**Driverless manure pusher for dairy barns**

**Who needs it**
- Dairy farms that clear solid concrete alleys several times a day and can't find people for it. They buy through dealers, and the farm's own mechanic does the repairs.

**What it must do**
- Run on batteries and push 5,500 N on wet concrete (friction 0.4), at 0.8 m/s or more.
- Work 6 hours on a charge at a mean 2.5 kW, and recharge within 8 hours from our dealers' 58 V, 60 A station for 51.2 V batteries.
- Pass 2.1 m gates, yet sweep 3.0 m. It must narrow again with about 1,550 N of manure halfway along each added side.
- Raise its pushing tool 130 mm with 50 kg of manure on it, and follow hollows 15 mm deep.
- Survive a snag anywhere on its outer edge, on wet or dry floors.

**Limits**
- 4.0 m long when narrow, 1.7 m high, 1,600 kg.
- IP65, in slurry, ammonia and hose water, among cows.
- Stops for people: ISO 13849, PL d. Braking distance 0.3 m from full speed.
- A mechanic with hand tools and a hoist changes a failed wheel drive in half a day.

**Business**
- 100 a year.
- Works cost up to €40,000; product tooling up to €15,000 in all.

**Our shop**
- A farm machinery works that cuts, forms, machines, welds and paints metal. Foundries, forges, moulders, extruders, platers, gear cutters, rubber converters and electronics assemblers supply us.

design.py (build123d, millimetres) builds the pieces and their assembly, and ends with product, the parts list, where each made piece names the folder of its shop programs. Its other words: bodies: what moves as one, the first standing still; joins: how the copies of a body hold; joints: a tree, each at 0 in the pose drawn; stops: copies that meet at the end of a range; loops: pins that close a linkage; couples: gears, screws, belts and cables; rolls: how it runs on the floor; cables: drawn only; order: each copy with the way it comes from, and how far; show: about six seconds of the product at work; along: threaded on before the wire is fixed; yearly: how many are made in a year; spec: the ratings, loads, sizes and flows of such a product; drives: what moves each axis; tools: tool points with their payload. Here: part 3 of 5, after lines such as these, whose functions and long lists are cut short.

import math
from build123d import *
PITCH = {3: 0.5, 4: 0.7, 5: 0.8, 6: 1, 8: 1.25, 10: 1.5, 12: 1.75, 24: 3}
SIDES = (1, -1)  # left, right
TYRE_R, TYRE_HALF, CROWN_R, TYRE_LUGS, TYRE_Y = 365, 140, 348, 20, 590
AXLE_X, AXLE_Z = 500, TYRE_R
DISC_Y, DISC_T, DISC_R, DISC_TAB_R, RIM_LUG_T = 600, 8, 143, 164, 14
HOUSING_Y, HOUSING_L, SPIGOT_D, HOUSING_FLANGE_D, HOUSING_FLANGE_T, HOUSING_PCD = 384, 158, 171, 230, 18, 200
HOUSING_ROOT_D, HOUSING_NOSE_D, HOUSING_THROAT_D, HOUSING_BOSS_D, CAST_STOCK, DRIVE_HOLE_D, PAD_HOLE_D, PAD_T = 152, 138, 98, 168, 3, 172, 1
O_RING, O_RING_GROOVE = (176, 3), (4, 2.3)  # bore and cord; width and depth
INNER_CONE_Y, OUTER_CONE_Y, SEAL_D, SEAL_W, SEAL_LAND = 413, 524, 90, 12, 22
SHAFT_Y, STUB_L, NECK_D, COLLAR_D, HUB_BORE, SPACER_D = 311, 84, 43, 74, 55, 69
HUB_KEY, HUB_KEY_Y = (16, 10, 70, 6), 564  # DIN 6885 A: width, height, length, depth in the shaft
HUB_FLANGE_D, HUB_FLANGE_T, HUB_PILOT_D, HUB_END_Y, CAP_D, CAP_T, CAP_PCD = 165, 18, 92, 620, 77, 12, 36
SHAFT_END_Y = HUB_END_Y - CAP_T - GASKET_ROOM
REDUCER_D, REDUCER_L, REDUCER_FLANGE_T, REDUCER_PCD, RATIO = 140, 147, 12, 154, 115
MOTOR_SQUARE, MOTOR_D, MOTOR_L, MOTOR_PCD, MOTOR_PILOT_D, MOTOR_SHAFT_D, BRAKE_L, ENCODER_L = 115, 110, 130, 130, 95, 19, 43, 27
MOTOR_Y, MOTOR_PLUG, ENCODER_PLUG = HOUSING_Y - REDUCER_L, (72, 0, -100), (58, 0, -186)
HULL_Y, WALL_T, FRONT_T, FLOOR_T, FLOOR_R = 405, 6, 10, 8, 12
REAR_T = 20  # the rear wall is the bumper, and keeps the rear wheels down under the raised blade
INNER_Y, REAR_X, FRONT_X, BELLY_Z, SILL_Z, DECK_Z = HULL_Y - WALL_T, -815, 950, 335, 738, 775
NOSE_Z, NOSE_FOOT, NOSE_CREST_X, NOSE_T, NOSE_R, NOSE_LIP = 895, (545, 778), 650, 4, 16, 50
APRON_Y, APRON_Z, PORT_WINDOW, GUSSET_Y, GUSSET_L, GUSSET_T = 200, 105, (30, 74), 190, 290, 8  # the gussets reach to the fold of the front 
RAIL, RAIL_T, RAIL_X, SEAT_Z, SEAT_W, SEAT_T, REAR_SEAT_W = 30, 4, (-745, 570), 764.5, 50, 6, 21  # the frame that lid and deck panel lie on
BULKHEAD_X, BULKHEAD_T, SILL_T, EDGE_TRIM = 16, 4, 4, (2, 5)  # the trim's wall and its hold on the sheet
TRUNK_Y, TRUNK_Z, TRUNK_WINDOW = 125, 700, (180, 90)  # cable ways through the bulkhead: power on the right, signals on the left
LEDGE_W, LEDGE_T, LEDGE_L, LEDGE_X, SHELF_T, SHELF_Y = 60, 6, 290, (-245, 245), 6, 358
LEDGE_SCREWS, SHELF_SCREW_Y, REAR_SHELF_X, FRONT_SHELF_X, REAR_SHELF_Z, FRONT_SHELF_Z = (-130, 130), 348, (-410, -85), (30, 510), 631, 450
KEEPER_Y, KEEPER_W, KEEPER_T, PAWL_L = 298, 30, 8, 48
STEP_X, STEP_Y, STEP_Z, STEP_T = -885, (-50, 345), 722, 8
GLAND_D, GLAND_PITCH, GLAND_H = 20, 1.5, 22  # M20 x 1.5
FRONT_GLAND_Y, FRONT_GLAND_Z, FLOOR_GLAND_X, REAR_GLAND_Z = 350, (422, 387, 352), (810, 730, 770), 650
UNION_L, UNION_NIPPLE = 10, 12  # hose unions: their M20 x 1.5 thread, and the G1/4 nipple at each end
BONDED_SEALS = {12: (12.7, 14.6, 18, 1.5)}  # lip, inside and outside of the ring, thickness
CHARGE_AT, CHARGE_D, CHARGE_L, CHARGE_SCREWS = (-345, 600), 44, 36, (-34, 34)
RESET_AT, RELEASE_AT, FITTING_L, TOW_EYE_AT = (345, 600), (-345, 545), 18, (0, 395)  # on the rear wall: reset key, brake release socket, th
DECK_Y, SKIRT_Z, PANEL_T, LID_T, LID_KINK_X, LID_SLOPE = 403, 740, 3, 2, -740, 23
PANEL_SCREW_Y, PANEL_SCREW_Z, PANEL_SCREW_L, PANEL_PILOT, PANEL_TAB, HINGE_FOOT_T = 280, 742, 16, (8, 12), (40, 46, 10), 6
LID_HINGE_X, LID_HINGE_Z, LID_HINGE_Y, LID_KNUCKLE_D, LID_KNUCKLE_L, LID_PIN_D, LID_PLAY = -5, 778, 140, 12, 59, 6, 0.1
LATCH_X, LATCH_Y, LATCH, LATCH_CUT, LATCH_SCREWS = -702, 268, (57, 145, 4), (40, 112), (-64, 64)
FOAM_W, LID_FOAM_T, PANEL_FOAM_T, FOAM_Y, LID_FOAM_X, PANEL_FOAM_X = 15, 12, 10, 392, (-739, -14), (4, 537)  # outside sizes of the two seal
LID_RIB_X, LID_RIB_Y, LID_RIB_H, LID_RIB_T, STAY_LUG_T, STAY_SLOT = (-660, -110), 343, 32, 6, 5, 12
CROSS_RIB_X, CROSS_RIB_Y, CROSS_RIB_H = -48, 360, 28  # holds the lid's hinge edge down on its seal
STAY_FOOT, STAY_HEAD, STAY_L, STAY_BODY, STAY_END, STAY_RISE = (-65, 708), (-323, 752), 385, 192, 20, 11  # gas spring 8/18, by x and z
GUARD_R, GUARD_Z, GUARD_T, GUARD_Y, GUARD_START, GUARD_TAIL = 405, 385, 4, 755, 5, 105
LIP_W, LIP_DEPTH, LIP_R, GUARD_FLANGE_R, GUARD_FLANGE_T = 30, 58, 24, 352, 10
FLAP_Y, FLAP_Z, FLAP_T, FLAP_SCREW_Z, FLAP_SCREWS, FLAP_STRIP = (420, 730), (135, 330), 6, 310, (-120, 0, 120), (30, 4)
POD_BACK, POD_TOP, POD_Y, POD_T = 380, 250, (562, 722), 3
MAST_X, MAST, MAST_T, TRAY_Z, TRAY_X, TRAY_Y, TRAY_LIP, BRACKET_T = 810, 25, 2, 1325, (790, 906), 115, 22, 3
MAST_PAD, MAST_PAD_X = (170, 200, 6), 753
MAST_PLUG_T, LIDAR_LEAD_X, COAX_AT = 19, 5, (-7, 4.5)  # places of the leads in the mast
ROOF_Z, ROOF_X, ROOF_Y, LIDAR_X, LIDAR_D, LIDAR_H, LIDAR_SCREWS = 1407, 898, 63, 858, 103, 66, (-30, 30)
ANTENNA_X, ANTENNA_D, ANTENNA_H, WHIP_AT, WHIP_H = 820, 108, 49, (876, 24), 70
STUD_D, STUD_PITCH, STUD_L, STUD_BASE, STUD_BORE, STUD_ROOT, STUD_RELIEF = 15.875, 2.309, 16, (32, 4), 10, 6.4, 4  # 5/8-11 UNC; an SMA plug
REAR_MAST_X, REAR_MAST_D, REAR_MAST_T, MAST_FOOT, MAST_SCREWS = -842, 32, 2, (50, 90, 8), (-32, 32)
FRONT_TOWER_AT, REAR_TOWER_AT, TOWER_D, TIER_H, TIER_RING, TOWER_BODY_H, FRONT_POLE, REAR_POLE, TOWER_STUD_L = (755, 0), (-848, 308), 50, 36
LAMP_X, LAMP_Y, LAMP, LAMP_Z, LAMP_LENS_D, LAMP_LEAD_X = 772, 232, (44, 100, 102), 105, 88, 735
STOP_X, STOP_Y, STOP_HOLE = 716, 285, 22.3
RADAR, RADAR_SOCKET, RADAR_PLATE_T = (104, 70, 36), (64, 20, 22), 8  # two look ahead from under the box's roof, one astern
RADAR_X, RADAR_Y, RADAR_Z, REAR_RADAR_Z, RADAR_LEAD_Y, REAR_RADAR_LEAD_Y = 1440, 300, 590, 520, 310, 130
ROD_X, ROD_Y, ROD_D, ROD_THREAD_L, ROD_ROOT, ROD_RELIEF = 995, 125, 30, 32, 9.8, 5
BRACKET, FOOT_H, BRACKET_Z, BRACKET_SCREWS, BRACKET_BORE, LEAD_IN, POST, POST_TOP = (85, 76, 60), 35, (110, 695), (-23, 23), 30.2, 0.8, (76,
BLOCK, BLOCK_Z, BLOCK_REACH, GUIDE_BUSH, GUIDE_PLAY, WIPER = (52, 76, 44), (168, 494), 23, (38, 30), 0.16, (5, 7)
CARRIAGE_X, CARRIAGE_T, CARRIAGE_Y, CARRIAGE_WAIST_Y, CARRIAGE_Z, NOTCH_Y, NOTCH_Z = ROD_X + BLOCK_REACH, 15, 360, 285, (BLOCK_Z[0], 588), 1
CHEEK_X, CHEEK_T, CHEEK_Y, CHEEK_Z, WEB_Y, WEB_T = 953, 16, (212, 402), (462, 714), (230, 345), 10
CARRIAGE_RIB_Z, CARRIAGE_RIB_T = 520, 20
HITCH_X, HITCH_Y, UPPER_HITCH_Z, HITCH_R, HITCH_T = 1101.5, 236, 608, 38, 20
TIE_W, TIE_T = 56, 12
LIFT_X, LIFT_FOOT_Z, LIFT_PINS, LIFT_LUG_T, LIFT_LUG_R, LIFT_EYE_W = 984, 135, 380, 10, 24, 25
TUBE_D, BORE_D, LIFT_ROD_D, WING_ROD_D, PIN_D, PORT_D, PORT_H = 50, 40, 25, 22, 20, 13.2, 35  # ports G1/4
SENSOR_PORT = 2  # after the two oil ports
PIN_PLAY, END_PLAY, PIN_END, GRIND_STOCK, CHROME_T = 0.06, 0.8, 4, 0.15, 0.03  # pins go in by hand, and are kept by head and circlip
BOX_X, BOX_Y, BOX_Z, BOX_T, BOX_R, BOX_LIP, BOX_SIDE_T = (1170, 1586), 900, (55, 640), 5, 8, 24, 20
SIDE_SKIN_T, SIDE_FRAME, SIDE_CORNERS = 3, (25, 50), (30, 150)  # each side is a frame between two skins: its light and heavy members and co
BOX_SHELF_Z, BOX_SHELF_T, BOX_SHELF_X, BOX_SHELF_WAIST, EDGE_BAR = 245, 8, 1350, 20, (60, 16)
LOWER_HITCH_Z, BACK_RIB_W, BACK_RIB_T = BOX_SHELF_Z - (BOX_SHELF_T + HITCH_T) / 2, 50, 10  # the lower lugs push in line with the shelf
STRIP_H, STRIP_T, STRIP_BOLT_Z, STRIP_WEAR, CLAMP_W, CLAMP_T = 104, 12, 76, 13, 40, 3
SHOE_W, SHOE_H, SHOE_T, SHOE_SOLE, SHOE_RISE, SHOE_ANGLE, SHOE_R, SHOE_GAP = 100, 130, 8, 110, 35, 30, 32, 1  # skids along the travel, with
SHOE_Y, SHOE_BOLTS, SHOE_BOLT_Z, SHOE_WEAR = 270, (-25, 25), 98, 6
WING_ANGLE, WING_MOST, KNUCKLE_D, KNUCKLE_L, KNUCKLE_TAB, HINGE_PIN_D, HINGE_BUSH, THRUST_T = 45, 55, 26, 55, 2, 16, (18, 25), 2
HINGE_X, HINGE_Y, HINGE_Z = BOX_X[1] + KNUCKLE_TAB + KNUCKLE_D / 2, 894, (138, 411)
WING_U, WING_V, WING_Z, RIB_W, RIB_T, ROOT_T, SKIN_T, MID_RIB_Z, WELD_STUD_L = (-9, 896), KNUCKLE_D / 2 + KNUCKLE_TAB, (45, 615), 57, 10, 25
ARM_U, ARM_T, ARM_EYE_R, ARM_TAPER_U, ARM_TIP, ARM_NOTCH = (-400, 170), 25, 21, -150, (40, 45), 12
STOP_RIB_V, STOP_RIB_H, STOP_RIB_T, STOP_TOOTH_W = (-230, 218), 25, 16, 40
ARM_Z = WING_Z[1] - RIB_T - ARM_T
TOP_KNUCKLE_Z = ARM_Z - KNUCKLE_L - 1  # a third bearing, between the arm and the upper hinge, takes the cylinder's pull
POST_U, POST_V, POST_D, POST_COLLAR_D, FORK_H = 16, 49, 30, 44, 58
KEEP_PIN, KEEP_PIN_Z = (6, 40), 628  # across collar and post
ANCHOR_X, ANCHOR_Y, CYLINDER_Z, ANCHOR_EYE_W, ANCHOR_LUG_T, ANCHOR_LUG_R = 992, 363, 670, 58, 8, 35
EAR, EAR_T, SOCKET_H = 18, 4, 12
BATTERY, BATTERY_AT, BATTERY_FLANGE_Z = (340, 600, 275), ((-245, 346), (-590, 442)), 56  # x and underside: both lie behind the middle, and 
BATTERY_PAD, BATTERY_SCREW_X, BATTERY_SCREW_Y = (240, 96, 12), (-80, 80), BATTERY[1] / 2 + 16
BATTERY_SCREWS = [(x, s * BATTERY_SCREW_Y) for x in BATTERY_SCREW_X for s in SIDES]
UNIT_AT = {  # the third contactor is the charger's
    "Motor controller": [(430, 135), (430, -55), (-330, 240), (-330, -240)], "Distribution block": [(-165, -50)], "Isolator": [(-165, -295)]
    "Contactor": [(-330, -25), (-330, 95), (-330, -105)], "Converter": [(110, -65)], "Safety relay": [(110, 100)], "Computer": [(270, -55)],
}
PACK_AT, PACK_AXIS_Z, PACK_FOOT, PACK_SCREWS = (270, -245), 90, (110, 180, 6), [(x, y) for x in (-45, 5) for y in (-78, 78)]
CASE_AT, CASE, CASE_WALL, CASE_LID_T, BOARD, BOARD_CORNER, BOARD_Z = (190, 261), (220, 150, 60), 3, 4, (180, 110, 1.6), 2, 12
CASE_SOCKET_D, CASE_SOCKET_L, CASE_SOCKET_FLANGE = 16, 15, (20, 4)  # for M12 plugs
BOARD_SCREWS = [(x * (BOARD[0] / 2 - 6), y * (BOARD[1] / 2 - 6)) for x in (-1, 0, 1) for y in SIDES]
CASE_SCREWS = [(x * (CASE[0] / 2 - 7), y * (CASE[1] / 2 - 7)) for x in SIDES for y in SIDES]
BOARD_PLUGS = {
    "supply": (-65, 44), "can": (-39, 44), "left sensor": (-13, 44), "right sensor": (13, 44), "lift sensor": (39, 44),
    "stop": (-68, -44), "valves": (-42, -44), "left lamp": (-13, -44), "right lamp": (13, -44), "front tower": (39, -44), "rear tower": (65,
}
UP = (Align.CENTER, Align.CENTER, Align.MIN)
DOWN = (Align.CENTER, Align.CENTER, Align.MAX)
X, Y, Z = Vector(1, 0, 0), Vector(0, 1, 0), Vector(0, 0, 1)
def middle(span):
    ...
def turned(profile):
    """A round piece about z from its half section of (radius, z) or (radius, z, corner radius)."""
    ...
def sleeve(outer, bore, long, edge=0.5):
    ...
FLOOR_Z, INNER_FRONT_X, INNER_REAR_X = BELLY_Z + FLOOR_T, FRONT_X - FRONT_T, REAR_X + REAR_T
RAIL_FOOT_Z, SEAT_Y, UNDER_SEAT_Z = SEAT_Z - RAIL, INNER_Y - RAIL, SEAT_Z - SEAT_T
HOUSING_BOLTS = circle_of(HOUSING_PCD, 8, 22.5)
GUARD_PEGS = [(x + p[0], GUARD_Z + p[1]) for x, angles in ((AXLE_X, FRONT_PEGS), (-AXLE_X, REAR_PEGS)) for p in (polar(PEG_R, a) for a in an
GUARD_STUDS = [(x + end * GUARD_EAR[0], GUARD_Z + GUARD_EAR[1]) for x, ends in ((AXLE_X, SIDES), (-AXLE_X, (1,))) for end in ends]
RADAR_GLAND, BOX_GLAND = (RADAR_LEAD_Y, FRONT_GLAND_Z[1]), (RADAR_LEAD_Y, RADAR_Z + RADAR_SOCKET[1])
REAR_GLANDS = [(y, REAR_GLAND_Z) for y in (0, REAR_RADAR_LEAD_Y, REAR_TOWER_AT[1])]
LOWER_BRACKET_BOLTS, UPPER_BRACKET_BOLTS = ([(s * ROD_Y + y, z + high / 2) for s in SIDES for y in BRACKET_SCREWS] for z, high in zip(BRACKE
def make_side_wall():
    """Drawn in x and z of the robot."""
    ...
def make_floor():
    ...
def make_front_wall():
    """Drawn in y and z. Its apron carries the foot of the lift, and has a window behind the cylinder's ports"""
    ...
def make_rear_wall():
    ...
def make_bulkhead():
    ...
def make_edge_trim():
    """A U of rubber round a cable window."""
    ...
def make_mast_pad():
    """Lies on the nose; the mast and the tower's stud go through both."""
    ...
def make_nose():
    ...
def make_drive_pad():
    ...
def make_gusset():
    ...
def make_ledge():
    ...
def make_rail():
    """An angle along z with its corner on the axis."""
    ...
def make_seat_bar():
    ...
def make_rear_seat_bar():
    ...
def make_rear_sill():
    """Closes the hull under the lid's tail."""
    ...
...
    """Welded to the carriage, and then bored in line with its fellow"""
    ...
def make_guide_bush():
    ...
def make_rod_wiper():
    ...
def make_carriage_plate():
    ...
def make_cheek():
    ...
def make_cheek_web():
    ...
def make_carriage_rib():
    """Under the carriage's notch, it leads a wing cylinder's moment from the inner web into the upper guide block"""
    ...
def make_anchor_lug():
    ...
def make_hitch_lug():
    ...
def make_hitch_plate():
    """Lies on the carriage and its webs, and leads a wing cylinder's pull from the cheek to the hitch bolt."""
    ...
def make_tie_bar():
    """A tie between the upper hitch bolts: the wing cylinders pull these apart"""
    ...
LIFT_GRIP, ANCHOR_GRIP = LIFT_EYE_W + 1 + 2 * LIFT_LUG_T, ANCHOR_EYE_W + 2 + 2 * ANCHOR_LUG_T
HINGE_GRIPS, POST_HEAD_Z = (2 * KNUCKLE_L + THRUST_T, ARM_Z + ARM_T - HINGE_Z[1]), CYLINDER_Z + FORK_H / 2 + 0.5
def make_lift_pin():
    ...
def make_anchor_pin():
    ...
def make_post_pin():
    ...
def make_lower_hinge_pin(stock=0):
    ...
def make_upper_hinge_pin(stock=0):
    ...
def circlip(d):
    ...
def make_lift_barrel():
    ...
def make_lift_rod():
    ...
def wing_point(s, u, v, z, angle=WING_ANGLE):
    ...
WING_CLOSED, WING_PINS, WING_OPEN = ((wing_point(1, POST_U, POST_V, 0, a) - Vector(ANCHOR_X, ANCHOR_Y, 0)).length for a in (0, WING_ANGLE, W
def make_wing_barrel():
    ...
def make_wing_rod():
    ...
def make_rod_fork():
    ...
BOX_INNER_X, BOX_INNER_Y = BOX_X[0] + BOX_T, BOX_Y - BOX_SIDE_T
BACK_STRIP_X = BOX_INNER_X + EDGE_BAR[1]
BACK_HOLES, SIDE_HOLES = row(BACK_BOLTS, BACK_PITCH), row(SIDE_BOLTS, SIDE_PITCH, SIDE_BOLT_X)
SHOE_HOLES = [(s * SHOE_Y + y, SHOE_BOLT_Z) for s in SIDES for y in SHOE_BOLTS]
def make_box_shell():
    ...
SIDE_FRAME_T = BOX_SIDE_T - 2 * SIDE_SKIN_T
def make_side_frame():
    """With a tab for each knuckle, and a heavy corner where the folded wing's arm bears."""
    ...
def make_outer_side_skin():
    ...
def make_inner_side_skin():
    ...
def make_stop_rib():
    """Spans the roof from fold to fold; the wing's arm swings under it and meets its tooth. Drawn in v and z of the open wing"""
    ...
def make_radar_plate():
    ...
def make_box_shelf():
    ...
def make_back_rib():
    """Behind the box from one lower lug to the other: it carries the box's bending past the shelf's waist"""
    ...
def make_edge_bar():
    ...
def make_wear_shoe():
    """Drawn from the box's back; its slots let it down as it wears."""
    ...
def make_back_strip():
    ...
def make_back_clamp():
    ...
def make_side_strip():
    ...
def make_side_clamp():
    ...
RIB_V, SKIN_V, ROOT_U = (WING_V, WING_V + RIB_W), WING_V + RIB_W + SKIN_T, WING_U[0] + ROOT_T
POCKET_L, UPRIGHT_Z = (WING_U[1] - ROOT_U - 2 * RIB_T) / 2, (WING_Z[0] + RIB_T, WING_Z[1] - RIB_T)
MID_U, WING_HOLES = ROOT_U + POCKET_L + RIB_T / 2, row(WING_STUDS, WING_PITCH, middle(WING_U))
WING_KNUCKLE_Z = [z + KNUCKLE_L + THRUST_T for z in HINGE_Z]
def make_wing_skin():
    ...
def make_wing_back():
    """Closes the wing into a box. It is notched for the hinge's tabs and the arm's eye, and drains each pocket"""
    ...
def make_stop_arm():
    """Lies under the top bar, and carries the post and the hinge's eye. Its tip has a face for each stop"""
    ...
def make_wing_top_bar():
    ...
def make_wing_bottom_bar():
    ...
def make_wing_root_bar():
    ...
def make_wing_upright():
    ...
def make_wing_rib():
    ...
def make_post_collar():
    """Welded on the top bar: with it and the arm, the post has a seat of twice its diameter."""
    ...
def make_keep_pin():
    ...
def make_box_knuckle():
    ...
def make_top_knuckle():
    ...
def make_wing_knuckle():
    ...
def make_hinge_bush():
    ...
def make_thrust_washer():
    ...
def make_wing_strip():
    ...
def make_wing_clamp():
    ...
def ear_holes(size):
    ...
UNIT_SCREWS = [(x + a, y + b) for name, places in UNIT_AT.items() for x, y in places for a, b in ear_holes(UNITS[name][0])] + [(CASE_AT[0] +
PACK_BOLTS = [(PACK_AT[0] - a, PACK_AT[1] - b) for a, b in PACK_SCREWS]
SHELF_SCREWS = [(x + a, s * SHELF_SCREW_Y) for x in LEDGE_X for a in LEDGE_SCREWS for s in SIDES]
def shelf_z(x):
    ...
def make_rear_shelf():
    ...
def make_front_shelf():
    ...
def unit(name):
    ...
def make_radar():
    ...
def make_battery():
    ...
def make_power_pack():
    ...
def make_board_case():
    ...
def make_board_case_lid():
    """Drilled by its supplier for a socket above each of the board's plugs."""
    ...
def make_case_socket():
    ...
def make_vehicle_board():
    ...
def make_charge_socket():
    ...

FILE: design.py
def wall_fitting(d, high):
    """A sealed body that screws into the rear wall, in the part at hand."""
    hexagon(27, 6)
    add(turned([(0, -FITTING_L), (GLAND_D / 2, -FITTING_L), (GLAND_D / 2, 1), (d / 2, 1), (d / 2, high, 2), (0, high)]))


def make_reset_switch():
    with BuildPart() as switch:
        wall_fitting(24, 32)
        with Locations((0, 0, 32)):  # the keyhole
            Box(2, 9, 12, mode=Mode.SUBTRACT)
    return switch.part


def make_release_socket():
    with BuildPart() as socket:
        wall_fitting(22, 20)
    return socket.part


# ---------------------------------------------------------------- standard parts


def hexagon(flats, high):
    """A hexagon with its top corners turned off, in the part at hand."""
    with BuildPart() as head:
        with BuildSketch():
            RegularPolygon(flats / 2, 6, major_radius=False)
        extrude(amount=high)
        Cone(0.475 * flats + 1.732 * high, 0.475 * flats, high, align=UP, mode=Mode.INTERSECT)
    add(head.part)


def shank(d, long):
    add(turned([(0, 0), (d / 2, 0), (d / 2, 0.1 * d - long), (0.4 * d, -long), (0, -long)]))


FLANGE_HEADS = {6: (10, 6.6, 14.2, 1.1), 8: (13, 8.1, 18, 1.2), 10: (15, 9.2, 22.3, 1.5), 12: (16, 11.5, 26.6, 1.8)}  # DIN 6921: flats, height, flange, its edge
SOCKET_HEADS = {3: (5.5, 2.5), 4: (7, 3), 5: (8.5, 4), 8: (13, 6), 10: (16, 8)}  # ISO 4762: head, key


def flange_bolt(d, long):
    flats, high, flange, edge = FLANGE_HEADS[d]
    with BuildPart() as bolt:
        hexagon(flats, high)
        add(turned([(0, 0), (flange / 2, 0), (flange / 2, edge), (flats / 2 - 0.5, edge + 0.22 * (flange - flats)), (0, edge + 0.22 * (flange - flats))]))
        shank(d, long)
    return bolt.part


def make_panel_bolt():
    """Its pointed pilot finds the tab's hole, and draws the deck panel down on its seal before the thread starts"""
    d, long = PANEL_PILOT
    with BuildPart() as bolt:
        add(flange_bolt(10, PANEL_SCREW_L))
        with Locations((0, 0, -PANEL_SCREW_L)):
            add(turned([(0, 0), (d / 2, 0), (d / 2, -long / 3), (0.8, -long), (0, -long)]))
    return bolt.part


def make_tow_eye():
    with BuildPart() as eye:  # DIN 580, M24
        shank(24, 36)
        add(turned([(0, 0), (25, 0), (25, 8), (6, 18), (0, 18)]))
        with Locations(Location((0, 0, 45.5), (90, 0, 0))):
            Torus(35, 10)
    return eye.part


def socket_screw(d, long):
    head, key = SOCKET_HEADS[d]
    with BuildPart() as screw:
        Cylinder(head / 2, d, align=UP)
        chamfer(screw.edges().sort_by(Axis.Z)[-1], 0.09 * d)
        with BuildSketch(Plane.XY.offset(d)):
            RegularPolygon(key / 2, 6, major_radius=False)
        extrude(amount=-0.55 * d, mode=Mode.SUBTRACT)
        shank(d, long)
    return screw.part


def make_latch_screw():
    with BuildPart() as screw:
        add(turned([(0, 0), (3.8, 0), (3.8, 0.4), (1.9, 2.2, 2), (0, 2.2)]))
        with BuildSketch(Plane.XY.offset(2.2)):
            RegularPolygon(1.25, 6, major_radius=False)
        extrude(amount=-1.3, mode=Mode.SUBTRACT)
        shank(4, 12)
    return screw.part


def hitch_bolt(long):
    with BuildPart() as bolt:
        hexagon(36, 15)
        shank(24, long)
    return bolt.part


def nut(d, flats, high):
    with BuildPart() as piece:
        hexagon(flats, high)
        Cylinder(d / 2, high, align=UP, mode=Mode.SUBTRACT)
    return piece.part


def lock_nut(d, flats, steel, high):
    """ISO 10511, with its nylon ring."""
    with BuildPart() as piece:
        hexagon(flats, steel)
        Cylinder(0.47 * flats, high, align=UP)
        chamfer(piece.edges().filter_by(GeomType.CIRCLE).sort_by(Axis.Z)[-1], 0.07 * flats)
        Cylinder(d / 2, high, align=UP, mode=Mode.SUBTRACT)
    return piece.part


def seal_ring(d):
    _, web, outside, thick = BONDED_SEALS[d]
    return sleeve(outside, web, thick, 0)


def seal_lip(d):
    """The rubber of a bonded seal, as it stands before it is squeezed."""
    (bore, web, _, t), proud = BONDED_SEALS[d], 0.15 * BONDED_SEALS[d][3]
    r, w = bore / 2, web / 2 - 0.01
    lower = [(r, 0.3 * t), (r + 0.25 * (w - r), -proud), (r + 0.5 * (w - r), -proud), (w, 0)]
    return turned(lower + [(a, t - z) for a, z in lower[::-1]])


def make_weld_stud():
    with BuildPart() as stud:  # ISO 13918 PS, M10, with its welding flange
        shank(10, WELD_STUD_L)
        Cylinder(11 / 2, 1.5, align=DOWN)
    return stud.part


def make_flange_nut():
    flats, high, flange, edge = 15, 10, 21.8, 1.5  # DIN 6923, M10
    with BuildPart() as piece:
        hexagon(flats, high)
        add(turned([(0, 0), (flange / 2, 0), (flange / 2, edge), (flats / 2 - 0.5, 2 * edge), (0, 2 * edge)]))
        Cylinder(10 / 2, high, align=UP, mode=Mode.SUBTRACT)
    return piece.part


def make_gland():
    with BuildPart() as gland:
        hexagon(24, 6)
        add(turned([(0, -8), (GLAND_D / 2, -8), (GLAND_D / 2, 1), (11, 1), (11, GLAND_H, 4), (0, GLAND_H)]))
        Cylinder(5.5, 3 * GLAND_H, mode=Mode.SUBTRACT)
    return gland.part


def make_hose_union():
    r, inner = PORT_D / 2, -UNION_L - UNION_NIPPLE
    with BuildPart() as union:
        hexagon(24, GLAND_H - UNION_NIPPLE)
        add(turned([(0, inner), (r, inner), (r, -UNION_L), (GLAND_D / 2, -UNION_L), (GLAND_D / 2, 1), (r, 1), (r, GLAND_H), (0, GLAND_H)]))
        Cylinder(2.5, 3 * GLAND_H, mode=Mode.SUBTRACT)
    return union.part


# ---------------------------------------------------------------- places


def at(point, axis=Z, x=None):
    """A piece's origin at point, its z along axis."""
    return Location(Plane(Vector(point), x or (X if abs(Vector(axis).X) < 0.5 else Y), axis))


def flat(point, x, y, thickness):
    """A flat piece with its sketch's axes along x and y, and the middle of its thickness at point."""
    return at(Vector(point) - x.cross(y) * (thickness / 2), x.cross(y), x)


def lengthwise(y, thickness, x=0, z=0):
    return flat((x, y, z), X, Z, thickness)


def across(x, thickness, y=0, s=1):
    """Its rear face at x."""
    return flat((x + thickness / 2, y, 0), Y * s, Z, thickness)


WHEELS = {"front left": (AXLE_X, 1), "front right": (AXLE_X, -1), "rear left": (-AXLE_X, 1), "rear right": (-AXLE_X, -1)}


def axles(y, centres=((0, 0),), inward=False):
    """A place on each axle, or round it, y from the middle of the hull."""
    return [at((x, s * y, AXLE_Z), Y * s, Z) * Pos(*c) * Rot(180 * inward, 0, 0) for x, s in WHEELS.values() for c in centres]


def motors(y):
    """Turned so that their sockets look toward the hull's ends, where the plugs have room."""
    return [at((x, s * y, AXLE_Z), Y * s, X * (x / AXLE_X)) for x, s in WHEELS.values()]


def guard(x, y):
    return at((x, y, GUARD_Z), -Y, X)


def wing_ways(s, angle=WING_ANGLE):
    root = wing_point(s, 0, 0, 0)
    return wing_point(s, 1, 0, 0, angle) - root, wing_point(s, 0, 1, 0, angle) - root


def wing_face(s, v, thickness):
    """Upright along the wing, from v inward."""
    return flat(wing_point(s, 0, v + thickness / 2, 0), wing_ways(s)[0], Z, thickness)


def wing_level(s, z, u=0, thickness=RIB_T):
    return flat(wing_point(s, u, 0, z + thickness / 2), *wing_ways(s), thickness)


def wing_cross(s, u, thickness=RIB_T, angle=WING_ANGLE):
    return flat(wing_point(s, u, 0, 0, angle), wing_ways(s, angle)[1], Z, thickness)


def anchor(s, z=CYLINDER_Z):
    return Vector(ANCHOR_X, s * ANCHOR_Y, z)


def post(s, z=CYLINDER_Z):
    return wing_point(s, POST_U, POST_V, z)


def on_post(s, z):
    return at(post(s, z), Z, wing_ways(s)[0])


def wing_cylinder(s):
    return at(anchor(s), Z, (post(s) - anchor(s)).normalized())


def hinge(s, z, axis=Z):
    return at((HINGE_X, s * HINGE_Y, z), axis)


LIFT_CYLINDER = at((LIFT_X, 0, LIFT_FOOT_Z), -Y, Z)
LIFT_PIN_Z, LIFT_LUG_Y = (LIFT_FOOT_Z, LIFT_FOOT_Z + LIFT_PINS), (LIFT_GRIP - LIFT_LUG_T) / 2
STAY_WAY = Vector(STAY_FOOT[0] - STAY_HEAD[0], 0, STAY_FOOT[1] - STAY_HEAD[1]).normalized()
STAY = at((STAY_HEAD[0], LID_RIB_Y, STAY_HEAD[1]), -Y, STAY_WAY)
MAST_BASE = Vector(REAR_MAST_X, 0, STEP_Z + MAST_FOOT[2])
STUDS = [Vector(ANTENNA_X, 0, ROOF_Z), MAST_BASE + rear_mast_path() @ 1]
TOWERS = [(Vector(*FRONT_TOWER_AT, NOSE_Z + MAST_PAD[2]), FRONT_POLE, 1), (Vector(*REAR_TOWER_AT, STEP_Z), REAR_POLE, 0)]  # foot, pole, the lowest lamp's tier
FLAP_X = GUARD_T + FLAP_BAR_T - AXLE_X - GUARD_R
LIDAR_Z, CASE_Z, BULKHEAD_FRONT_X = TRAY_Z + BRACKET_T, FRONT_SHELF_Z + CASE[2], BULKHEAD_X + BULKHEAD_T
BRACKET_SEATS, PACK = [at((INNER_FRONT_X, y, z), -X) for y, z in UPPER_BRACKET_BOLTS], at((*PACK_AT, FRONT_SHELF_Z), Z, -X)
RADARS = [at((RADAR_X, s * RADAR_Y, RADAR_Z), X) for s in SIDES] + [at((REAR_X, 0, REAR_RADAR_Z), -X, -Y)]
CASE_SOCKETS = {key: Vector(*CASE_AT, CASE_Z + CASE_LID_T) + Vector(*place) for key, place in BOARD_PLUGS.items()}
CLIP_GAP = END_PLAY + 0.05
ROD_TOPS = [Vector(ROD_X, s * ROD_Y, BRACKET_Z[1] + BRACKET[2]) for s in SIDES]
BUSH_MIDDLES = [Vector(ROD_X, s * ROD_Y, z + BLOCK[2] / 2) for s in SIDES for z in BLOCK_Z]
HITCHES = [(HITCH_X, s * HITCH_Y, z) for z in (UPPER_HITCH_Z, LOWER_HITCH_Z) for s in SIDES]


def copies(piece, places):
    return [place * piece for place in places]


def tiers(k):
    return [at(foot + Z * tier_z(pole, first + k)) for foot, pole, first in TOWERS]


def wall_entries(port):
    """Where one line to each of the three cylinders leaves the hull."""
    return [at((FRONT_X, s * FRONT_GLAND_Y, FRONT_GLAND_Z[port]), X) for s in SIDES] + [at((FLOOR_GLAND_X[port], 0, BELLY_Z), -Z)]


def on_shelf(name):
    return copies(unit(name), [at((x, y, shelf_z(x))) for x, y in UNIT_AT[name]])

if __name__ == "__main__":
    assembly = Compound(children=[
        *copies(make_side_wall(), [lengthwise(s * (HULL_Y - WALL_T / 2), WALL_T) for s in SIDES]),  # Side wall
        Location() * make_floor(),  # Floor-1
        across(INNER_FRONT_X, FRONT_T) * make_front_wall(),  # Front wall-1
        across(REAR_X, REAR_T) * make_rear_wall(),  # Rear wall-1
        across(BULKHEAD_X, BULKHEAD_T) * make_bulkhead(),  # Bulkhead-1
        *copies(make_edge_trim(), [at((BULKHEAD_X + BULKHEAD_T / 2, s * TRUNK_Y, TRUNK_Z), X) for s in SIDES]),  # Edge trim
        Location() * make_nose(),  # Nose-1
        *copies(make_drive_pad(), axles(INNER_Y - PAD_T)),  # Drive pad
        *copies(make_gusset(), [flat((INNER_FRONT_X, s * GUSSET_Y, BELLY_Z), -X, Z, GUSSET_T) for s in SIDES]),  # Gusset
        *copies(make_ledge(), [flat((x, 0, shelf_z(x) - SHELF_T - LEDGE_T / 2), X, Y * s, LEDGE_T) for s in SIDES for x in LEDGE_X]),  # Ledge
        *copies(make_rail(), [at((middle(RAIL_X), s * INNER_Y, SEAT_Z), X * s, Y * -s) for s in SIDES]),  # Rail
        *copies(make_seat_bar(), [at((x - SEAT_W, 0, UNDER_SEAT_Z)) for x in (BULKHEAD_FRONT_X, RAIL_X[1])]),  # Seat bar
        at((RAIL_X[0], 0, UNDER_SEAT_Z)) * make_rear_seat_bar(),  # Rear seat bar-1
        Location() * make_rear_sill(),  # Rear sill-1
        across(RAIL_X[1], SILL_T) * make_front_sill(),  # Front sill-1
        *copies(make_hinge_foot(), [across(LID_HINGE_X - HINGE_FOOT_T / 2, HINGE_FOOT_T, s * (LID_HINGE_Y + 0.5 + LID_KNUCKLE_L / 2)) for s in SIDES]),  # Hinge foot
        *copies(make_battery_pad(), [at((x, 0, z + BATTERY_FLANGE_Z - BATTERY_PAD[2]), Z, X * s) for s in SIDES for x, z in BATTERY_AT]),  # Battery pad
        *copies(make_latch_keeper(), [at((LATCH_X, 0, RAIL_FOOT_Z - KEEPER_T), Z, X * s) for s in SIDES]),  # Latch keeper
        at((0, 0, STEP_Z - STEP_T)) * make_rear_step(),  # Rear step-1
        *copies(make_lift_lug(), [flat((LIFT_X, s * LIFT_LUG_Y, z), way, Z, LIFT_LUG_T) for z, way in zip(LIFT_PIN_Z, (X, -X)) for s in SIDES]),  # Lift lug
        at((0, 0, NOSE_Z)) * make_mast_pad(),  # Mast pad-1
        at((MAST_X, 0, MAST_FOOT_Z)) * make_front_mast(),  # Front mast-1
        at((MAST_X, 0, TRAY_Z - MAST_PLUG_T)) * make_mast_plug(),  # Mast plug-1
        at((0, 0, TRAY_Z)) * make_sensor_tray(),  # Sensor tray-1
        at((0, 0, ROOF_Z)) * make_sensor_roof(),  # Sensor roof-1
        at((0, 0, LIDAR_Z)) * make_roof_foot(),  # Roof foot-1
        *copies(flange_bolt(6, 12), [at((x, y, TRAY_Z), -Z) for x, y in ROOF_BOLTS]),  # Roof bolt
        *copies(make_antenna_stud(), [at(p) for p in STUDS]),  # Antenna stud
        at(MAST_BASE) * make_rear_mast(),  # Rear mast-1
        at((REAR_MAST_X, 0, STEP_Z)) * make_mast_foot(),  # Mast foot-1
        *copies(flange_bolt(8, 16), [at(MAST_BASE + Y * y) for y in MAST_SCREWS]),  # Mast bolt
        *copies(make_cable_bush(), [at(p + Z * (STUD_BASE[1] + STUD_L)) for p in STUDS] + [at((REAR_MAST_X, 0, STEP_Z), -Z)]),  # Cable bush
        *copies(make_antenna(), [at(p + Z * STUD_BASE[1]) for p in STUDS]),  # Antenna
        *copies(make_radome(), [at(p + Z * STUD_BASE[1]) for p in STUDS]),  # Radome
        at((*WHIP_AT, ROOF_Z)) * make_whip(),  # Whip aerial-1
        at((*WHIP_AT, ROOF_Z - BRACKET_T), -Z) * nut(8, 13, 4),  # Whip nut-1
        at((LIDAR_X, 0, LIDAR_Z)) * make_lidar(),  # Lidar-1
        at((LIDAR_X, 0, LIDAR_Z + 12)) * make_lidar_window(),  # Lidar window-1
        *copies(socket_screw(5, 10), [at((LIDAR_X, y, TRAY_Z), -Z) for y in LIDAR_SCREWS]),  # Lidar screw
        at(TOWERS[0][0]) * make_front_tower(),  # Front tower-1
        at(TOWERS[1][0]) * make_rear_tower(),  # Rear tower-1
        tiers(-1)[0] * make_tier(),  # Buzzer tier-1
        *copies(make_tier(), tiers(0)),  # Green tier
        *copies(make_tier(), tiers(1)),  # Amber tier
        *copies(make_tier(), tiers(2)),  # Red tier
        *copies(nut(16, 22, 5), [at(foot - Z * t, -Z) for (foot, _, _), t in zip(TOWERS, (MAST_PAD[2] + NOSE_T, STEP_T))]),  # Tower nut
        *copies(make_lamp_foot(), [at((LAMP_X, s * LAMP_Y, NOSE_Z)) for s in SIDES]),  # Lamp foot
        *copies(make_lamp_housing(), [at((LAMP_X, s * LAMP_Y, NOSE_Z + LAMP_Z)) for s in SIDES]),  # Lamp housing
        *copies(make_lamp_optic(), [at((LAMP_X + LAMP[0] / 2 - 5, s * LAMP_Y, NOSE_Z + LAMP_Z), X) for s in SIDES]),  # Lamp optic
        *copies(nut(10, 16, 8.4), [at((LAMP_X, s * LAMP_Y, NOSE_Z - NOSE_T), -Z) for s in SIDES]),  # Lamp nut
        *copies(make_grommet(), [at((LAMP_LEAD_X, s * LAMP_Y, NOSE_Z)) for s in SIDES]),  # Grommet
        *copies(make_stop_body(), [at((STOP_X, s * STOP_Y, NOSE_Z)) for s in SIDES]),  # Stop button body
        *copies(make_stop_head(), [at((STOP_X, s * STOP_Y, NOSE_Z)) for s in SIDES]),  # Stop button head
        *copies(nut(22, 27, 6), [at((STOP_X, s * STOP_Y, NOSE_Z - NOSE_T), -Z) for s in SIDES]),  # Stop button nut
        *copies(make_gland(), wall_entries(SENSOR_PORT) + [at((REAR_X, y, z), -X) for y, z in REAR_GLANDS] + [at((FRONT_X, *RADAR_GLAND), X), at((BOX_X[0], *BOX_GLAND), -X)]),  # Gland
        *copies(make_hose_union(), wall_entries(0) + wall_entries(1)),  # Hose union
        at((REAR_X, *CHARGE_AT), -X) * make_charge_socket(),  # Charge socket-1
        *copies(flange_bolt(6, 12), [at((REAR_X - 4, CHARGE_AT[0] + y, CHARGE_AT[1]), -X) for y in CHARGE_SCREWS]),  # Socket bolt
        at((REAR_X, *RESET_AT), -X) * make_reset_switch(),  # Reset switch-1
        at((REAR_X, *RELEASE_AT), -X) * make_release_socket(),  # Release socket-1
        at((REAR_X, *TOW_EYE_AT), -X) * make_tow_eye(),  # Tow eye-1
        *copies(make_radar(), RADARS),  # Safety radar
        *copies(flange_bolt(6, 12), [p * Pos(x, y, EAR_T) for p in RADARS for x, y in ear_holes(RADAR)]),  # Radar bolt

        Location() * make_deck_panel(),  # Deck panel-1
        *copies(make_panel_tab(), [across(BULKHEAD_FRONT_X, PANEL_TAB[2], s * PANEL_SCREW_Y) for s in SIDES]),  # Panel tab
        *copies(make_panel_bolt(), [at((BULKHEAD_X, s * PANEL_SCREW_Y, PANEL_SCREW_Z), -X) for s in SIDES]),  # Panel bolt
        at((0, 0, DECK_Z - PANEL_T - PANEL_FOAM_T)) * make_panel_seal(),  # Panel seal-1
        at((0, 0, DECK_Z - LID_T - LID_FOAM_T)) * make_lid_seal(),  # Lid seal-1
        Location() * make_lid(),  # Lid-1
        *copies(make_lid_rib(), [lengthwise(s * (LID_RIB_Y + LID_RIB_T / 2), LID_RIB_T) for s in SIDES]),  # Lid rib
        across(CROSS_RIB_X, LID_RIB_T) * make_lid_cross_rib(),  # Lid cross rib-1
        lengthwise(LID_RIB_Y + STAY_LUG_T / 2, STAY_LUG_T) * make_stay_lug(),  # Stay lug-1
        STAY * make_stay_tube(),  # Gas spring tube-1
        STAY * make_stay_rod(),  # Gas spring rod-1
        *copies(make_stay_stud(), [STAY, STAY * Pos(STAY_SHUT, 0, 0)]),  # Gas spring stud
        at((STAY_FOOT[0], LID_RIB_Y + STAY_LUG_T, STAY_FOOT[1]), Y) * lock_nut(6, 10, 5.2, 7),  # Stay nut-1
        *copies(make_hull_knuckle(), [at((LID_HINGE_X, s * (LID_HINGE_Y + 0.5), LID_HINGE_Z), Y * s) for s in SIDES]),  # Hull knuckle
        *copies(make_lid_knuckle(), [at((LID_HINGE_X, s * LID_HINGE_Y, LID_HINGE_Z), Y * -s) for s in SIDES]),  # Lid knuckle
        *copies(make_lid_pin(), [at((LID_HINGE_X, s * (LID_HINGE_Y + LID_KNUCKLE_L), LID_HINGE_Z), Y * -s) for s in SIDES]),  # Lid pin
        *copies(make_latch(), [at((LATCH_X, s * LATCH_Y, DECK_Z)) for s in SIDES]),  # Latch
        *copies(make_latch_pawl(), [at((LATCH_X, s * LATCH_Y, DECK_Z), Z, Y * s) for s in SIDES]),  # Latch pawl
        *copies(make_latch_screw(), [at((LATCH_X, s * LATCH_Y + y, DECK_Z + LATCH[2])) for s in SIDES for y in LATCH_SCREWS]),  # Latch screw
        *copies(lock_nut(4, 7, 3.2, 5), [at((LATCH_X, s * LATCH_Y + y, DECK_Z - LID_T), -Z) for s in SIDES for y in LATCH_SCREWS]),  # Latch nut

        *copies(make_front_arch(), [guard(AXLE_X, s * middle(ARCH_Y)) for s in SIDES]),  # Front arch
        *copies(make_rear_arch(), [guard(-AXLE_X, s * middle(ARCH_Y)) for s in SIDES]),  # Rear arch
        *copies(make_front_lip(), [at((AXLE_X, s * (GUARD_Y - LIP_W), GUARD_Z), Y * s, X * -s) for s in SIDES]),  # Front lip
        guard(-AXLE_X, GUARD_Y - LIP_W) * make_left_rear_lip(),  # Left rear lip-1
        guard(-AXLE_X, LIP_W - GUARD_Y) * make_right_rear_lip(),  # Right rear lip-1
        *copies(make_front_guard_flange(), [lengthwise(s * (HULL_Y + GUARD_FLANGE_T / 2), GUARD_FLANGE_T, AXLE_X, GUARD_Z) for s in SIDES]),  # Front guard flange
        *copies(make_rear_guard_flange(), [lengthwise(s * (HULL_Y + GUARD_FLANGE_T / 2), GUARD_FLANGE_T, -AXLE_X, GUARD_Z) for s in SIDES]),  # Rear guard flange
        *copies(make_guard_peg(), [at((x, s * HULL_Y, z), Y * s) for s in SIDES for x, z in GUARD_PEGS]),  # Guard peg
        *copies(make_weld_stud(), [at((x, s * HULL_Y, z), Y * -s, Z) for s in SIDES for x, z in GUARD_STUDS]),  # Guard stud
        *copies(make_flange_nut(), [at((x, s * ARCH_Y[0], z), Y * s) for s in SIDES for x, z in GUARD_STUDS]),  # Guard nut
        *copies(make_pod(), [guard(-AXLE_X, s * middle(POD_Y)) for s in SIDES]),  # Pod
        *copies(make_pod_cheek(), [lengthwise(s * y, POD_T, -AXLE_X, GUARD_Z) for s in SIDES for y in (POD_Y[0] + POD_T / 2, POD_Y[1] - POD_T / 2)]),  # Pod cheek
        *copies(make_reflector(), [at((-AXLE_X - POD_BACK, s * middle(POD_Y), GUARD_Z + POD_TOP - 50), -X) for s in SIDES]),  # Reflector
        *copies(make_flap_bar(), [across(FLAP_X - FLAP_BAR_T, FLAP_BAR_T, s * FLAP_MID, s) for s in SIDES]),  # Flap bar
        *copies(make_mud_flap(), [across(FLAP_X, FLAP_T, s * FLAP_MID) for s in SIDES]),  # Mud flap
        *copies(make_flap_strip(), [across(FLAP_X + FLAP_T, FLAP_STRIP[1], s * FLAP_MID) for s in SIDES]),  # Flap strip
        *copies(flange_bolt(6, 16), [at((FLAP_X + FLAP_T + FLAP_STRIP[1], s * FLAP_MID + y, z), X) for s in SIDES for y, z in FLAP_HOLES]),  # Flap bolt

        *copies(make_hub_housing(), axles(HOUSING_Y)),  # Hub housing
        *copies(flange_bolt(12, 40), axles(HULL_Y + HOUSING_FLANGE_T, HOUSING_BOLTS)),  # Housing bolt
        *copies(make_housing_ring(), axles(HULL_Y + O_RING_GROOVE[1] / 2)),  # Housing ring
        *copies(make_bearing_cup(), axles(INNER_CUP_Y, inward=True) + axles(OUTER_CUP_Y)),  # Bearing cup
        *copies(make_bearing_cone(), axles(INNER_CUP_Y, inward=True) + axles(OUTER_CUP_Y)),  # Bearing cone
        *copies(make_hub_seal(), axles(HOUSING_Y + HOUSING_L, inward=True)),  # Hub seal
        *copies(make_axle_shaft(), axles(SHAFT_Y)),  # Axle shaft
        *copies(parallel_key(HUB_KEY), [p * key_seat(HUB_KEY, HUB_BORE, 0).location for p in axles(HUB_KEY_Y)]),  # Hub key
        *copies(make_bearing_spacer(), axles(SPACER_Y[0])),  # Bearing spacer
        *copies(make_wheel_hub(), axles(OUTER_CONE_Y)),  # Wheel hub
        *copies(make_cap_gasket(), axles(SHAFT_END_Y)),  # Cap gasket
        *copies(make_hub_cap(), axles(HUB_END_Y - CAP_T)),  # Hub cap
        *copies(socket_screw(10, 35), axles(HUB_END_Y, CAP_SCREWS)),  # Cap screw
        *copies(make_reducer_case(), axles(HOUSING_Y)),  # Reducer case
        *copies(make_reducer_output(), axles(HOUSING_Y)),  # Reducer output
        *copies(make_reducer_input(), axles(HOUSING_Y)),  # Reducer input
        *copies(socket_screw(8, 25), axles(HOUSING_Y - REDUCER_FLANGE_T, REDUCER_SCREWS, inward=True)),  # Reducer screw
        *copies(make_motor_stator(), motors(MOTOR_Y)),  # Motor stator
        *copies(make_motor_rotor(), axles(MOTOR_Y)),  # Motor rotor
        *copies(make_motor_brake(), axles(MOTOR_Y - MOTOR_L)),  # Motor brake
        *copies(make_motor_encoder(), motors(MOTOR_Y - MOTOR_L - BRAKE_L)),  # Motor encoder
        *copies(socket_screw(8, 25), axles(MOTOR_Y - REDUCER_FLANGE_T, MOTOR_SCREWS, inward=True)),  # Motor screw
        *copies(make_tyre(), [at((x, s * TYRE_Y, AXLE_Z), Y, Z) for x, s in WHEELS.values()]),  # Tyre
        *copies(make_rim(), axles(TYRE_Y)),  # Rim
        *copies(make_wheel_disc(), axles(DISC_Y)),  # Wheel disc
        *copies(make_disc_ring(), axles(DISC_Y + DISC_T)),  # Disc ring
        *copies(socket_screw(10, 20), axles(DISC_Y + DISC_T, RIM_SCREWS)),  # Rim screw
        *copies(socket_screw(10, 25), axles(DISC_Y + DISC_T, HUB_SCREWS)),  # Wheel screw

        *copies(make_guide_foot(), [at((FRONT_X, s * ROD_Y, BRACKET_Z[0])) for s in SIDES]),  # Guide foot
        *copies(make_guide_bracket(), [at((FRONT_X, s * ROD_Y, BRACKET_Z[1])) for s in SIDES]),  # Guide bracket
        *copies(make_guide_post(), [at((FRONT_X + BRACKET[0] + POST[1], s * ROD_Y, BRACKET_Z[0]), Z, Y) for s in SIDES]),  # Guide post
        *copies(seal_ring(12), BRACKET_SEATS),  # Bracket seal ring
        *copies(seal_lip(12), BRACKET_SEATS),  # Bracket seal lip
        *copies(flange_bolt(12, 30), [at((INNER_FRONT_X, y, z), -X) for y, z in LOWER_BRACKET_BOLTS] + [p * Pos(0, 0, BONDED_SEALS[12][3]) for p in BRACKET_SEATS]),  # Bracket bolt
        *copies(make_guide_rod(), [at(p) for p in ROD_TOPS]),  # Guide rod
        *copies(sleeve(44, 25, 4, 0), [at(p) for p in ROD_TOPS]),  # Rod washer
        *copies(nut(24, 36, 21.5), [at(p + Z * 4) for p in ROD_TOPS]),  # Rod nut
        *copies(circlip(ROD_D), [at(p - Z * (ROD_SPAN + CLIP_GAP), -Z) for p in ROD_TOPS]),  # Rod circlip
        *copies(make_guide_block(), [at((ROD_X, s * ROD_Y, z)) for s in SIDES for z in BLOCK_Z]),  # Guide block
        *copies(make_guide_bush(), [at(p - Z * GUIDE_BUSH[1] / 2) for p in BUSH_MIDDLES]),  # Guide bush
        *copies(make_rod_wiper(), [at(p + way * GUIDE_BUSH[1] / 2, way) for way in (Z, -Z) for p in BUSH_MIDDLES]),  # Rod wiper
        across(CARRIAGE_X, CARRIAGE_T) * make_carriage_plate(),  # Carriage plate-1
        *copies(make_cheek(), [across(CHEEK_X, CHEEK_T, 0, s) for s in SIDES]),  # Cheek
        *copies(make_cheek_web(), [lengthwise(s * y, WEB_T) for s in SIDES for y in WEB_Y]),  # Cheek web
        *copies(make_carriage_rib(), [flat((0, 0, CARRIAGE_RIB_Z), X, Y * s, CARRIAGE_RIB_T) for s in SIDES]),  # Carriage rib
        *copies(make_anchor_lug(), [flat(anchor(s, CYLINDER_Z + k * (ANCHOR_GRIP - ANCHOR_LUG_T) / 2), X, Y, ANCHOR_LUG_T) for s in SIDES for k in (-1, 1)]),  # Anchor lug
        *copies(make_hitch_plate(), [flat((0, 0, UPPER_HITCH_Z - HITCH_T / 2), X, Y * s, HITCH_T) for s in SIDES]),  # Hitch plate
        *copies(make_hitch_lug(), [at(p, Z, -X) for p in HITCHES] + [at((x, y, z - HITCH_T)) for x, y, z in HITCHES[2:]]),  # Hitch lug
        at((HITCH_X, 0, UPPER_HITCH_Z - HITCH_T - TIE_T)) * make_tie_bar(),  # Tie bar-1
        *copies(sleeve(44, 25, 4, 0), [at((x, y, z + HITCH_T)) for x, y, z in HITCHES]),  # Hitch washer
        *copies(hitch_bolt(80), [at((x, y, z + HITCH_T + 4)) for x, y, z in HITCHES[:2]]),  # Upper hitch bolt
        *copies(hitch_bolt(70), [at((x, y, z + HITCH_T + 4)) for x, y, z in HITCHES[2:]]),  # Lower hitch bolt
        *copies(nut(24, 36, 21.5), [at((x, y, z - HITCH_T - TIE_T * (k < 2)), -Z) for k, (x, y, z) in enumerate(HITCHES)]),  # Hitch nut
        LIFT_CYLINDER * make_lift_barrel(),  # Lift barrel-1
        LIFT_CYLINDER * make_lift_rod(),  # Lift rod-1
        *copies(make_lift_pin(), [at((LIFT_X, -LIFT_GRIP / 2, z), -Y) for z in LIFT_PIN_Z]),  # Lift pin

        Location() * make_box_shell(),  # Box shell-1
        *copies(make_side_frame(), [lengthwise(s * (BOX_Y - BOX_SIDE_T / 2), SIDE_FRAME_T) for s in SIDES]),  # Side frame
        *copies(make_outer_side_skin(), [lengthwise(s * (BOX_Y - SIDE_SKIN_T / 2), SIDE_SKIN_T) for s in SIDES]),  # Outer side skin
        *copies(make_inner_side_skin(), [lengthwise(s * (BOX_INNER_Y + SIDE_SKIN_T / 2), SIDE_SKIN_T) for s in SIDES]),  # Inner side skin
        at((0, 0, BOX_SHELF_Z - BOX_SHELF_T)) * make_box_shelf(),  # Box shelf-1
        flat((0, 0, LOWER_HITCH_Z + HITCH_T / 2), X, Y, BACK_RIB_T) * make_back_rib(),  # Back rib-1
        across(BOX_INNER_X, EDGE_BAR[1]) * make_edge_bar(),  # Edge bar-1
        *copies(make_stop_rib(), [wing_cross(s, ARM_U[0] + ARM_TIP[0] / 2, STOP_RIB_T, WING_MOST) for s in SIDES]),  # Stop rib
        *copies(make_radar_plate(), [across(RADAR_X - RADAR_PLATE_T, RADAR_PLATE_T, s * RADAR_Y) for s in SIDES]),  # Radar plate
        *copies(make_box_knuckle(), [hinge(s, z) for s in SIDES for z in HINGE_Z]),  # Box knuckle
        *copies(make_top_knuckle(), [hinge(s, TOP_KNUCKLE_Z) for s in SIDES]),  # Top knuckle
        *copies(make_wear_shoe(), [at((BOX_X[0], s * SHOE_Y, 0)) for s in SIDES]),  # Wear shoe
        *copies(flange_bolt(10, 25), [at((BOX_X[0] - SHOE_T, y, z), -X) for y, z in SHOE_HOLES]),  # Shoe bolt
        across(BACK_STRIP_X, STRIP_T) * make_back_strip(),  # Back strip-1
        across(BACK_STRIP_X + STRIP_T, CLAMP_T) * make_back_clamp(),  # Back clamp-1
        *copies(make_side_strip(), [lengthwise(s * (BOX_INNER_Y - STRIP_T / 2), STRIP_T) for s in SIDES]),  # Side strip
        *copies(make_side_clamp(), [lengthwise(s * (BOX_INNER_Y - STRIP_T - CLAMP_T / 2), CLAMP_T) for s in SIDES]),  # Side clamp
        *copies(flange_bolt(10, 25), [at((BACK_STRIP_X + STRIP_T + CLAMP_T, y, STRIP_BOLT_Z), X) for y in BACK_HOLES]),  # Back strip bolt

        *copies(flange_bolt(10, 30), [at((x, s * (BOX_INNER_Y - STRIP_T - CLAMP_T), STRIP_BOLT_Z), Y * -s) for s in SIDES for x in SIDE_HOLES]),  # Strip bolt

        *copies(make_wing_skin(), [wing_face(s, RIB_V[1], SKIN_T) for s in SIDES]),  # Wing skin
        *copies(make_wing_back(), [wing_face(s, RIB_V[0] - SKIN_T, SKIN_T) for s in SIDES]),  # Wing back
        *copies(make_wing_top_bar(), [wing_level(s, UPRIGHT_Z[1]) for s in SIDES]),  # Wing top bar
        *copies(make_wing_bottom_bar(), [wing_level(s, WING_Z[0]) for s in SIDES]),  # Wing bottom bar
        *copies(make_wing_root_bar(), [wing_cross(s, ROOT_U - ROOT_T / 2, ROOT_T) for s in SIDES]),  # Wing root bar
        *copies(make_wing_upright(), [wing_cross(s, u) for s in SIDES for u in (MID_U, WING_U[1] - RIB_T / 2)]),  # Wing upright
        *copies(make_wing_rib(), [wing_level(s, MID_RIB_Z - RIB_T / 2, u) for s in SIDES for u in (ROOT_U, MID_U + RIB_T / 2)]),  # Wing rib
        *copies(make_weld_stud(), [at(wing_point(s, u, SKIN_V, STRIP_BOLT_Z), -wing_ways(s)[1], Z) for s in SIDES for u in WING_HOLES]),  # Wing stud
        *copies(make_stop_arm(), [wing_level(s, ARM_Z, 0, ARM_T) for s in SIDES]),  # Stop arm
        *copies(make_wing_knuckle(), [hinge(s, z) for s in SIDES for z in WING_KNUCKLE_Z]),  # Wing knuckle
        *copies(make_hinge_bush(), [hinge(s, z + k) for k in (0.5, KNUCKLE_L - HINGE_BUSH[1] - 0.5) for s in SIDES for z in (*HINGE_Z, TOP_KNUCKLE_Z)]),  # Hinge bush
        *copies(make_thrust_washer(), [hinge(s, z + KNUCKLE_L) for s in SIDES for z in HINGE_Z]),  # Thrust washer
        *copies(make_lower_hinge_pin(), [hinge(s, HINGE_Z[0] + HINGE_GRIPS[0]) for s in SIDES]),  # Lower hinge pin
        *copies(make_upper_hinge_pin(), [hinge(s, HINGE_Z[1] + HINGE_GRIPS[1]) for s in SIDES]),  # Upper hinge pin
        *copies(circlip(HINGE_PIN_D), [hinge(s, z - CLIP_GAP, -Z) for s in SIDES for z in HINGE_Z]),  # Hinge circlip
        *copies(make_wing_strip(), [wing_face(s, SKIN_V, STRIP_T) for s in SIDES]),  # Wing strip
        *copies(make_wing_clamp(), [wing_face(s, SKIN_V + STRIP_T, CLAMP_T) for s in SIDES]),  # Wing clamp
        *copies(make_flange_nut(), [at(wing_point(s, u, SKIN_V + STRIP_T + CLAMP_T, STRIP_BOLT_Z), wing_ways(s)[1], Z) for s in SIDES for u in WING_HOLES]),  # Wing strip nut
        *copies(make_post_collar(), [on_post(s, WING_Z[1]) for s in SIDES]),  # Post collar
        *copies(make_post_pin(), [on_post(s, POST_HEAD_Z) for s in SIDES]),  # Post pin
        *copies(make_keep_pin(), [on_post(s, KEEP_PIN_Z) * Location((0, KEEP_PIN[1] / 2, 0), (90, 0, 0)) for s in SIDES]),  # Keep pin
        *copies(make_wing_barrel(), [wing_cylinder(s) for s in SIDES]),  # Wing barrel
        *copies(make_wing_rod(), [wing_cylinder(s) for s in SIDES]),  # Wing rod
        *copies(make_rod_fork(), [wing_cylinder(s) * Pos(WING_PINS, 0, 0) for s in SIDES]),  # Rod fork
        *copies(make_anchor_pin(), [at(anchor(s, CYLINDER_Z + ANCHOR_GRIP / 2)) for s in SIDES]),  # Anchor pin
        *copies(circlip(PIN_D), [at(anchor(s, CYLINDER_Z - ANCHOR_GRIP / 2 - CLIP_GAP), -Z) for s in SIDES] + [at((LIFT_X, LIFT_GRIP / 2 + CLIP_GAP, z), Y) for z in LIFT_PIN_Z]),  # Cylinder circlip

        *copies(make_battery(), [at((x, 0, z)) for x, z in BATTERY_AT]),  # Battery
        *copies(flange_bolt(8, 16), [at((x + a, y, z + BATTERY_FLANGE_Z + EAR_T + 2)) for x, z in BATTERY_AT for a, y in BATTERY_SCREWS]),  # Battery bolt
        at((0, 0, FRONT_SHELF_Z - SHELF_T)) * make_front_shelf(),  # Front shelf-1
        at((0, 0, REAR_SHELF_Z - SHELF_T)) * make_rear_shelf(),  # Rear shelf-1
        *copies(flange_bolt(6, 12), [at((x, y, shelf_z(x))) for x, y in SHELF_SCREWS]),  # Shelf bolt
        *on_shelf("Motor controller"),  # Motor controller
        *on_shelf("Distribution block"),  # Distribution block
        *on_shelf("Isolator"),  # Isolator
        *on_shelf("Main fuse"),  # Main fuse
        *on_shelf("Contactor"),  # Contactor
        *on_shelf("Converter"),  # Converter
        *on_shelf("Safety relay"),  # Safety relay
        *on_shelf("Computer"),  # Computer
        *on_shelf("Receiver"),  # Receiver
        *on_shelf("Diplexer"),  # Diplexer
        *copies(flange_bolt(6, 12), [at((x, y, shelf_z(x) + EAR_T)) for x, y in UNIT_SCREWS]),  # Unit bolt
        PACK * make_power_pack(),  # Power pack-1
        *copies(flange_bolt(6, 12), [at((x, y, FRONT_SHELF_Z + PACK_FOOT[2])) for x, y in PACK_BOLTS]),  # Pack bolt
        at((*CASE_AT, FRONT_SHELF_Z)) * make_board_case(),  # Board case-1
        at((*CASE_AT, CASE_Z)) * make_board_case_lid(),  # Board case lid-1
        *copies(make_case_socket(), [at(p) for p in CASE_SOCKETS.values()]),  # Case socket
        *copies(nut(CASE_SOCKET_D, 19, 3), [at(p - Z * CASE_LID_T, -Z) for p in CASE_SOCKETS.values()]),  # Case socket nut
        *copies(socket_screw(4, 12), [at((*CASE_AT, CASE_Z + CASE_LID_T)) * Pos(*p) for p in CASE_SCREWS]),  # Case screw
        at((*CASE_AT, FRONT_SHELF_Z + BOARD_Z)) * make_vehicle_board(),  # Vehicle board-1
        *copies(socket_screw(3, 8), [at((*CASE_AT, FRONT_SHELF_Z + BOARD_Z + BOARD[2])) * Pos(*p) for p in BOARD_SCREWS]),  # Board screw
    ])


# ---------------------------------------------------------------- the product

GREEN = "#8cb82b paint"
S235, S355, ALU, STAINLESS, C45, CRMO = "mild steel S235", "structural steel S355", "aluminium 5052-H32", "stainless steel 304", "steel C45", "alloy steel 42CrMo4"
MADE = {
    (S235, GREEN): ["Side wall", "Floor", "Rear wall", "Bulkhead", "Nose", "Drive pad", "Gusset", "Ledge", "Battery pad", "Rail", "Seat bar", "Rear seat bar", "Rear sill", "Front sill", "Hinge foot", "Latch keeper",
                    "Lid rib", "Lid cross rib", "Stay lug", "Rear step", "Mast pad", "Sensor tray", "Sensor roof", "Roof foot", "Rear mast", "Mast foot", "Deck panel", "Panel tab", "Lid", "Guard peg",
                    "Guide bracket", "Guide foot", "Guide post", "Edge bar", "Radar plate", "Wing skin", "Wing back", "Wing bottom bar", "Wing upright", "Wing rib", "Antenna stud"],
    (S355, GREEN): ["Front wall", "Front mast", "Lift lug", "Carriage plate", "Cheek", "Cheek web", "Anchor lug", "Hitch plate", "Hitch lug", "Tie bar", "Box shell", "Side frame", "Outer side skin", "Inner side skin",
                    "Top knuckle", "Wing top bar", "Wing root bar", "Stop arm", "Stop rib", "Guide block", "Carriage rib", "Box shelf", "Back rib"],
    (S355, "#55564a paint"): ["Wheel disc", "Disc ring", "Hub cap"],
    (S235, "zinc steel"): ["Front shelf", "Rear shelf"],
    (ALU, GREEN): ["Front arch", "Rear arch", "Front guard flange", "Rear guard flange", "Pod", "Pod cheek", "Flap bar", "Flap strip"],
    ("aluminium 6063-T6", GREEN): ["Front lip", "Left rear lip", "Right rear lip"],
    (STAINLESS, "stainless steel"): ["Hull knuckle", "Lid knuckle", "Box knuckle", "Wing knuckle", "Back clamp", "Side clamp", "Wing clamp"],
    ("cast iron", "dark grey paint"): ["Hub housing"],
    (C45, "#55564a paint"): ["Wheel hub"],
    (S355, "steel"): ["Bearing spacer"],
    (S355, "black paint"): ["Post collar"],
    (CRMO, "blackened steel"): ["Axle shaft", "Anchor pin", "Post pin"],
    (CRMO, "chrome"): ["Lower hinge pin", "Upper hinge pin"],
    (CRMO, "zinc steel"): ["Lift pin"],
    ("hardened shaft steel", "chrome"): ["Guide rod"],
    ("wear steel 450 HB", "black paint"): ["Wear shoe"],
    ("rubber NR", "#9c9358 rubber"): ["Back strip", "Side strip", "Wing strip"],
    ("rubber EPDM", "black rubber"): ["Mud flap"],
    ("rubber NBR", "black rubber"): ["Cap gasket"],
    ("FR4", "green plastic"): ["Vehicle board"],
}


def n(name, count=1, group=0):
    """The copies of one piece in a group of that many: a side, a wheel, or all."""
    return [f"{name}-{count * group + k + 1}" for k in range(count)]


def one(name, k=0):
    return f"{name}-{k + 1}"


def thread(d, start, end, male=False, pitch=None):
    return {"male": male, "d": d, "pitch": pitch or PITCH[d], "from": list(start), "to": list(end)}


def tapped(d, centres, z0, z1):
    return [thread(d, (*c, z0), (*c, z1)) for c in centres]


def bought(name, material, finish, grams, *threads, **more):
    return {"bought": name, "material": material, "finish": finish, "grams": grams, **({"threads": list(threads)} if threads else {}), **more}


def bolt(d, long, finish="zinc steel", lock="sealing thread lock"):
    grams = round(0.0062 * d**2 * (long + 2.3 * d), 1)
    return bought(f"hex flange bolt M{d} x {long}, class 8.8, DIN 6921, zinc coated, with {lock}", "steel, class 8.8", finish, grams, thread(d, (0, 0, -1), (0, 0, -long), True))


def bonded_seal(name, d, grams):
    sold = f"bonded seal M{d}, {BONDED_SEALS[d][0]} x {BONDED_SEALS[d][2]} x {BONDED_SEALS[d][3]}, nitrile, 400 bar"
    return {f"{name} ring": bought(sold, "zinc steel", "zinc steel", grams), f"{name} lip": bought(sold, "rubber", "black rubber", round(grams / 14, 2))}
